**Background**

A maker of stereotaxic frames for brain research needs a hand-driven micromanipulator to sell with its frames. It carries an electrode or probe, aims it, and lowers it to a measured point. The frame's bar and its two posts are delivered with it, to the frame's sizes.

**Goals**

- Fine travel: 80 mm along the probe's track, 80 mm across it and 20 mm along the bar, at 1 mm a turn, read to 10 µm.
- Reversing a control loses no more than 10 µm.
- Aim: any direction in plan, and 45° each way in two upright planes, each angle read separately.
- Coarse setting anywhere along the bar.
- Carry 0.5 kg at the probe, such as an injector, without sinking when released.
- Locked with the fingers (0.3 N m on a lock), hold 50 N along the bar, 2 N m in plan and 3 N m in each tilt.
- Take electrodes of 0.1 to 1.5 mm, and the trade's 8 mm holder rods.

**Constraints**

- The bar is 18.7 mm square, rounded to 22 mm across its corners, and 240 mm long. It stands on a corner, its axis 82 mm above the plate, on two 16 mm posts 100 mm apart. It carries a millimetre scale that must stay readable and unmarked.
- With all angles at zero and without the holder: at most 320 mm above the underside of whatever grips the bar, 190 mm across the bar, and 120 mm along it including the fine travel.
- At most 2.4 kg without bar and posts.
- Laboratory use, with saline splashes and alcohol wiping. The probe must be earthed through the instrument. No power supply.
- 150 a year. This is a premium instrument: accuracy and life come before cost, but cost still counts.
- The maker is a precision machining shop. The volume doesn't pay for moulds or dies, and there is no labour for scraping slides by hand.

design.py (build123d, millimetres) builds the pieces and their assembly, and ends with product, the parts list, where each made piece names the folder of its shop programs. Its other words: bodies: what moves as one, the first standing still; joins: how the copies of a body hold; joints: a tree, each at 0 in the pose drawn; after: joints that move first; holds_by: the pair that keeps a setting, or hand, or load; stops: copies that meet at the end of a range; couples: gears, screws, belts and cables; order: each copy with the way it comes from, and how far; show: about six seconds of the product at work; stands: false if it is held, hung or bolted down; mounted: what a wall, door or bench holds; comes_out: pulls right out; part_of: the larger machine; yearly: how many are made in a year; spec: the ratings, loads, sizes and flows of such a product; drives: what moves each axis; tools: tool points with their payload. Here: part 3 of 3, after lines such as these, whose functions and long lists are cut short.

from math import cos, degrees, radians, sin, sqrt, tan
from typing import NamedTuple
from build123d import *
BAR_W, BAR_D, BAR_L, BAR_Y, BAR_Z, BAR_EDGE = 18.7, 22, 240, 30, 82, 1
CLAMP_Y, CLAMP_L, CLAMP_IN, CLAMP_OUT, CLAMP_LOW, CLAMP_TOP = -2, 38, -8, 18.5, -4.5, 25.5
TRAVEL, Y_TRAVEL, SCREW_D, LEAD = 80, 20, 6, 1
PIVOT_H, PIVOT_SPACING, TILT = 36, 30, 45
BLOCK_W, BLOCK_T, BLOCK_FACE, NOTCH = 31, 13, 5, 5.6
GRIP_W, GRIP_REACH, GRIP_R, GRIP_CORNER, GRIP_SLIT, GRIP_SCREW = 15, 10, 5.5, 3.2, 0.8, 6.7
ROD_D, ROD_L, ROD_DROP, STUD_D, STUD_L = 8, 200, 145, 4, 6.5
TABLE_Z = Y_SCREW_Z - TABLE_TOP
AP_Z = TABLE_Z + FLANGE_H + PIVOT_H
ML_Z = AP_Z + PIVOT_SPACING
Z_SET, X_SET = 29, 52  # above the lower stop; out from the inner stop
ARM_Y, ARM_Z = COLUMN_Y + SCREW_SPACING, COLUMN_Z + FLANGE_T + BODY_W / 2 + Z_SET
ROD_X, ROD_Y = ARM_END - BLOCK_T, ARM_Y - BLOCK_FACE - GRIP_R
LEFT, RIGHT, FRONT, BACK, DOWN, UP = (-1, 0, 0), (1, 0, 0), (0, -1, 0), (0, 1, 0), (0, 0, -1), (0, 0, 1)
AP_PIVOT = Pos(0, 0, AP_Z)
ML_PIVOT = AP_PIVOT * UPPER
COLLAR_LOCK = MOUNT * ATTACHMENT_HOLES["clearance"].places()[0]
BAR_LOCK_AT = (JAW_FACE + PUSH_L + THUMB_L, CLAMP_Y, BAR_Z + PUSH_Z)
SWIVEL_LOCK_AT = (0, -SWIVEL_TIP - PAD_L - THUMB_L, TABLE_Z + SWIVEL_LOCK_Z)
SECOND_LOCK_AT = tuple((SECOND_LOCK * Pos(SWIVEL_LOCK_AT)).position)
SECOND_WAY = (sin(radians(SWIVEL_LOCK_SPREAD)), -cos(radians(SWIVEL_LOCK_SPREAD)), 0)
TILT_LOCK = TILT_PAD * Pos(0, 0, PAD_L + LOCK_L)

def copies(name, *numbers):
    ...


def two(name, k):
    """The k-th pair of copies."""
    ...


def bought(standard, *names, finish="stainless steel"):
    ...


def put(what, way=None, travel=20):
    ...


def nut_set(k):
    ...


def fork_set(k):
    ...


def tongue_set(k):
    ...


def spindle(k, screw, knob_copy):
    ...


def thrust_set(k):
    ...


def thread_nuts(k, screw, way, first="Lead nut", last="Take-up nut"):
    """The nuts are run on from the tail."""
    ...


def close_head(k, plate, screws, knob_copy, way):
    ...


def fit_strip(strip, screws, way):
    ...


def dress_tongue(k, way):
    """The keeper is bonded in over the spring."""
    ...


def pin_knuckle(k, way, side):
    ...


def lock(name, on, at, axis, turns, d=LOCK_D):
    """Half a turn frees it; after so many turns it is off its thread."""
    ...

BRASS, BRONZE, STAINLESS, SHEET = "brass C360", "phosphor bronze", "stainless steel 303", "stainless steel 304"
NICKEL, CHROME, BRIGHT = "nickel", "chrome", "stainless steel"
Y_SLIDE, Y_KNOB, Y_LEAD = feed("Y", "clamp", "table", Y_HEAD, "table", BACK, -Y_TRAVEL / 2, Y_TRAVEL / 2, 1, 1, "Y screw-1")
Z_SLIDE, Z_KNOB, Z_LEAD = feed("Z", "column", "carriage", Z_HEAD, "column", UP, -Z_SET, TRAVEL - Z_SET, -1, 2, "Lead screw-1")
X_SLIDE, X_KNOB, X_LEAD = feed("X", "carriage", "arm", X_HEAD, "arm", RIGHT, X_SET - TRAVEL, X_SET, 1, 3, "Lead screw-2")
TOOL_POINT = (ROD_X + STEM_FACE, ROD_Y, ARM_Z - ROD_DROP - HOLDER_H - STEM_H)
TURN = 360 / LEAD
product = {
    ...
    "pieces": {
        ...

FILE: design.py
        "Disc spring": {"bought": "stainless disc spring C8, 8 x 4.2 x 0.2, 0.45 high", "material": SHEET, "finish": BRIGHT, "grams": 0.06},
        "Tilt spring": {"bought": "stainless disc spring 18 x 8.2 x 1.2, 1.7 high", "material": SHEET, "finish": BRIGHT, "grams": 1.9},
        **bought("DIN137 M3", "Ground spring washer"),
    },
    # The jaw and the pads move by tenths, and the take-up nuts float: each goes with one body
    # The attachment and the stirrup are set by their screws, and are drawn tight
    # The gib and stop screws have a nylon locking patch, which is not drawn
    "bodies": {
        "frame": ["AP bar-1", *copies("Post", 1, 2)],
        "clamp": ["Clamp block-1", "Clamp jaw-1", *two("Jaw pivot", 1), *two("Jaw screw", 1), "Push pin-1", "Bar vernier-1", *two("Vernier screw", 6), "Y base-1", *copies("Base screw", 1, 2, 3), *two("Dowel", 1), *nut_set(1), "Vernier-1", *two("Vernier screw", 1)],
        "bar lock": ["Thumbscrew-1"],
        "table": ["Y table-1", "Y end plate-1", *two("Plate screw", 1), *two("Dowel", 2), *thrust_set(1), "Y scale-1", *two("Scale screw", 5), "Swivel spigot-1", *copies("Spigot screw", 1, 2, 3, 4)],
        "Y knob": [*spindle(1, "Y screw-1", "Y knob-1"), "Stop washer-1", "Stop screw-1"],
        "foot": ["Swivel foot-1", *two("Swivel pad", 1), *fork_set(1)],
        "swivel lock": ["Thumbscrew-2"],
        "second swivel lock": ["Thumbscrew-3"],
        "AP lock": ["Tilt lock-1"],
        "link": ["Middle link-1", *tongue_set(1), *fork_set(2)],
        "ML lock": ["Tilt lock-2"],
        "column": [
            "Tongue-1", *tongue_set(2), "Tongue screw-1", "Column foot-1", "Bush-1", *two("Tail screw", 1), "Slide body-1", *copies("Dowel", *range(5, 11)),
            "Head plate-1", *two("Head screw", 1), *thrust_set(2), *two("Long scale", 1), *copies("Scale screw", 1, 2, 3, 4),
        ],
        "Z knob": spindle(2, "Lead screw-1", "Knob-1"),
        "carriage": ["Cross carriage-1", *nut_set(2), *nut_set(3), *copies("Vernier", 2, 3), *two("Gib vernier", 1), *copies("Vernier screw", *range(3, 11))],
        "arm": [
            "Slide body-2", *copies("Dowel", *range(11, 15)), "Head plate-2", *two("Head screw", 2), *thrust_set(3), *two("Long scale", 2), *copies("Scale screw", 5, 6, 7, 8),
            "End block-1", "Bush-2", *two("Tail screw", 2), "Ground washer-1", "Ground spring washer-1", "Ground screw-1",
            "Attachment-1", "Attachment screw-1",
        ],
        "collar lock": ["Collar screw-1"],
        "holder": ["Holder rod-1", "Holder head-1", "Stirrup-1", "Stirrup screw-1"],
        "X knob": spindle(3, "Lead screw-2", "Knob-2"),
    },
    "joins": [
        *[[pin, host, "press"] for k, host in enumerate(["Clamp block-1", "Y table-1", "Tongue-1", "Slide body-1", "Slide body-1", "Slide body-2", "Slide body-2"]) for pin in two("Dowel", k + 1)],
        ["Bush-1", "Column foot-1", "press"],
        ["Bush-2", "End block-1", "press"],
        ["Stop pin-1", "Swivel foot-1", "press"],
        ["Stop pin-2", "Middle link-1", "press"],
        ["Friction washer-1", "Swivel foot-1", "glue"],
        ["Friction washer-2", "Middle link-1", "glue"],
        ["Spring keeper-1", "Middle link-1", "glue"],
        ["Spring keeper-2", "Tongue-1", "glue"],
    ],
    "joints": [
        {"name": "bar", "type": "slide", "on": "frame", "moves": "clamp", "at": (0, CLAMP_Y, BAR_Z), "axis": BACK, "range": [BAR_Y - CLAMP_Y + s * (BAR_L - CLAMP_L) / 2 for s in (-1, 1)],
         "comes_out": True, "after": {"bar lock": -180}, "holds_by": ["Clamp jaw-1", "AP bar-1"]},
        lock("bar lock", "clamp", BAR_LOCK_AT, RIGHT, 12),
        Y_SLIDE, Y_KNOB,
        {"name": "swivel", "type": "hinge", "on": "table", "moves": "foot", "at": (0, 0, TABLE_Z), "axis": UP, "after": {"swivel lock": -180, "second swivel lock": -180}, "holds_by": ["Swivel pad-1", "Swivel spigot-1"]},
        lock("swivel lock", "foot", SWIVEL_LOCK_AT, FRONT, 12),
        lock("second swivel lock", "foot", SECOND_LOCK_AT, SECOND_WAY, 12),
        {"name": "AP tilt", "type": "hinge", "on": "foot", "moves": "link", "at": (0, 0, AP_Z), "axis": RIGHT, "range": [-TILT, TILT], "after": {"AP lock": -180}, "holds_by": ["Tilt pad-1", "Middle link-1"]},
        lock("AP lock", "foot", tuple((AP_PIVOT * TILT_LOCK).position), LEFT, 11),
        # Leaning inward, the holder would meet the base; the slides are run out first.
        {"name": "ML tilt", "type": "hinge", "on": "link", "moves": "column", "at": (0, 0, ML_Z), "axis": BACK, "range": [-TILT, TILT],
         "after": {"ML lock": -180, "Z knob": -50 * TURN, "X knob": -25 * TURN}, "holds_by": ["Tilt pad-2", "Tongue-1"]},
        lock("ML lock", "link", tuple((ML_PIVOT * TILT_LOCK).position), BACK, 13),
        Z_SLIDE, Z_KNOB, X_SLIDE, X_KNOB,
        # For the last 8 mm of X the holder is turned half round in its collar; it then clears the base over all of Z.
        {"name": "holder", "type": "turn-slide", "on": "arm", "moves": "holder", "at": (ROD_X, ROD_Y, ARM_Z), "axis": UP, "range": [ROD_DROP - ROD_L - GRIP_W / 2, ROD_DROP - BLOCK_W / 2],
         "comes_out": True, "after": {"collar lock": -180}, "holds_by": ["Attachment-1", "Holder rod-1"]},
        lock("collar lock", "arm", tuple(COLLAR_LOCK.position), FRONT, 21, 3),
    ],
    "couples": [*Y_LEAD, *Z_LEAD, *X_LEAD],
    "stops": [
        {"joint": "Y", "at": -Y_TRAVEL / 2, "between": ["Y end plate-1", "Lead nut-1"]},
        {"joint": "Y", "at": Y_TRAVEL / 2, "between": ["Stop washer-1", "Take-up nut-1"]},
        {"joint": "Z", "at": -Z_SET, "between": ["Lead nut-2", "Column foot-1"]},
        {"joint": "Z", "at": TRAVEL - Z_SET, "between": ["Cross carriage-1", "Head plate-1"]},
        {"joint": "X", "at": X_SET - TRAVEL, "between": ["Head plate-2", "Lead nut-3"]},
        {"joint": "X", "at": X_SET, "between": ["End block-1", "Cross carriage-1"]},
        *[{"joint": "AP tilt", "at": end, "between": ["Middle link-1", "Stop pin-1"]} for end in (-TILT, TILT)],
        *[{"joint": "ML tilt", "at": end, "between": ["Tongue-1", "Stop pin-2"]} for end in (-TILT, TILT)],
    ],
    "order": [
        thread_nuts(1, "Y screw-1", FRONT),
        thread_nuts(2, "Lead screw-1", DOWN, "Take-up nut", "Lead nut"),
        thread_nuts(3, "Lead screw-2", LEFT),
        {"group": "link", "steps": [put("Middle link-1"), put("Friction washer-2", UP, 35), put("Stop pin-2", BACK), *dress_tongue(1, RIGHT)]},
        {"group": "foot", "steps": [put("Swivel foot-1"), put("Friction washer-1", UP, 35), put("Stop pin-1", LEFT)]},
        {"group": "base", "steps": [
            put("Clamp block-1"), put(two("Dowel", 1), UP), put("Y base-1", UP), put(copies("Base screw", 1, 2, 3), UP),
            put("Push pin-1", LEFT, 30), put("Clamp jaw-1", LEFT), put(two("Jaw pivot", 1), LEFT), put(two("Jaw screw", 1), LEFT), put("Thumbscrew-1", RIGHT, 25),
            *fit_strip("Bar vernier-1", two("Vernier screw", 6), (1, 0, 1)),
            put("@screw 1", BACK, 70), put(two("Nut screw", 1), BACK), put("Stop washer-1", FRONT), put("Stop screw-1", FRONT),
            put("Y table-1", FRONT, 70), put("Gib-1", FRONT, 55), put(two("Gib screw", 1), LEFT), put(two("Dowel", 2), BACK),
            *close_head(1, "Y end plate-1", two("Plate screw", 1), "Y knob-1", BACK),
            *fit_strip("Y scale-1", two("Scale screw", 5), RIGHT), *fit_strip("Vernier-1", two("Vernier screw", 1), RIGHT),
            put("Swivel spigot-1", UP), put(copies("Spigot screw", 1, 2, 3, 4), UP), put("@foot", UP, 30), put("Swivel pad-1", FRONT), put("Thumbscrew-2", FRONT, 25),
            put("Swivel pad-2", SECOND_WAY), put("Thumbscrew-3", SECOND_WAY, 25),
            put("@link", UP, 50), *pin_knuckle(1, LEFT, BACK),
        ]},
        {"group": "column foot", "steps": [put("Column foot-1"), put("Bush-1", UP)]},
        {"group": "end block", "steps": [put("End block-1"), put("Bush-2", RIGHT)]},
        {"group": "tongue", "steps": [put("Tongue-1"), put(two("Dowel", 3), UP), *dress_tongue(2, FRONT)]},

        {"group": "slides", "steps": [
            put("Cross carriage-1"),
            put("@screw 2", DOWN, 130), put(two("Nut screw", 2), DOWN), put("@screw 3", RIGHT, 130), put(two("Nut screw", 3), RIGHT),
            put("Slide body-1", UP, 160), put("Gib-2", DOWN, 75), put(two("Gib screw", 2), LEFT),
            put("Slide body-2", LEFT, 160), put("Gib-3", RIGHT, 75), put(two("Gib screw", 3), UP),
            put(two("Dowel", 4), UP), put(two("Dowel", 5), DOWN), put(two("Dowel", 6), RIGHT), put(two("Dowel", 7), LEFT),
            put("@column foot", DOWN), put(two("Tail screw", 1), DOWN), put("@end block", LEFT), put(two("Tail screw", 2), LEFT),
            *close_head(2, "Head plate-1", two("Head screw", 1), "Knob-1", UP),
            *close_head(3, "Head plate-2", two("Head screw", 2), "Knob-2", RIGHT),
            *[step for k, way in enumerate((LEFT, RIGHT, DOWN, UP)) for step in fit_strip(f"Long scale-{k + 1}", two("Scale screw", k + 1), way)],
            *[step for k, (strip, way) in enumerate(zip([*copies("Vernier", 2, 3), *two("Gib vernier", 1)], (RIGHT, DOWN, LEFT, UP))) for step in fit_strip(strip, two("Vernier screw", k + 2), way)],
            put("Ground washer-1", BACK), put("Ground spring washer-1", BACK), put("Ground screw-1", BACK),
            put("@tongue", DOWN), put("Tongue screw-1", DOWN, 50),
        ]},
        {"group": "holder", "steps": [put("Holder head-1"), put("Stirrup-1", DOWN), put("Stirrup screw-1", RIGHT), put("Holder rod-1", UP)]},
        put("AP bar-1"), put(copies("Post", 1, 2), DOWN), put("@base", FRONT, 160),
        put("@slides", UP, 50), *pin_knuckle(2, BACK, RIGHT),
        put("Attachment-1", LEFT), put("Attachment screw-1", LEFT), put("@holder", DOWN, 80), put("Collar screw-1", FRONT),
    ],
    # Every axis is worked by hand. There are no cables: the user's earth lead goes under the ground screw, and reaches the rod metal to metal.
    "drives": [],
    "tools": [{"on": "Holder head-1", "at": TOOL_POINT, "payload_kg": 0.5}],
    "show": [
        {"move": {"Z knob": -40 * TURN, "bar lock": -180, "swivel lock": -180, "second swivel lock": -180, "AP lock": -180, "ML lock": -180}, "seconds": 1},
        {"move": {"bar": 25, "swivel": -25, "AP tilt": -15, "ML tilt": 25}, "seconds": 1.5},
        {"move": {"bar lock": 0, "swivel lock": 0, "second swivel lock": 0, "AP lock": 0, "ML lock": 0}, "seconds": 0.5},
        {"move": {"X knob": -20 * TURN, "Y knob": 8 * TURN}, "seconds": 1.2},
        {"move": {"Z knob": 25 * TURN}, "seconds": 1.8},
    ],
    "spec": {
        "grams": 2105 + 840,
        "work": [
            {"drive": "Y knob", "by": "finger", "out": "Y", "travel": Y_TRAVEL, "newtons": 5},
            {"drive": "Z knob", "by": "finger", "out": "Z", "travel": TRAVEL, "newtons": 5},
            {"drive": "X knob", "by": "finger", "out": "X", "travel": TRAVEL, "newtons": 5},
        ],
        "loads": [
            {"on": "Holder rod-1", "newtons": 5, "way": DOWN},
            {"joint": "bar", "newtons": 50},
            {"joint": "swivel", "newton_metres": 2},
            {"joint": "AP tilt", "newton_metres": 3},
            {"joint": "ML tilt", "newton_metres": 3},
        ],
    },
}
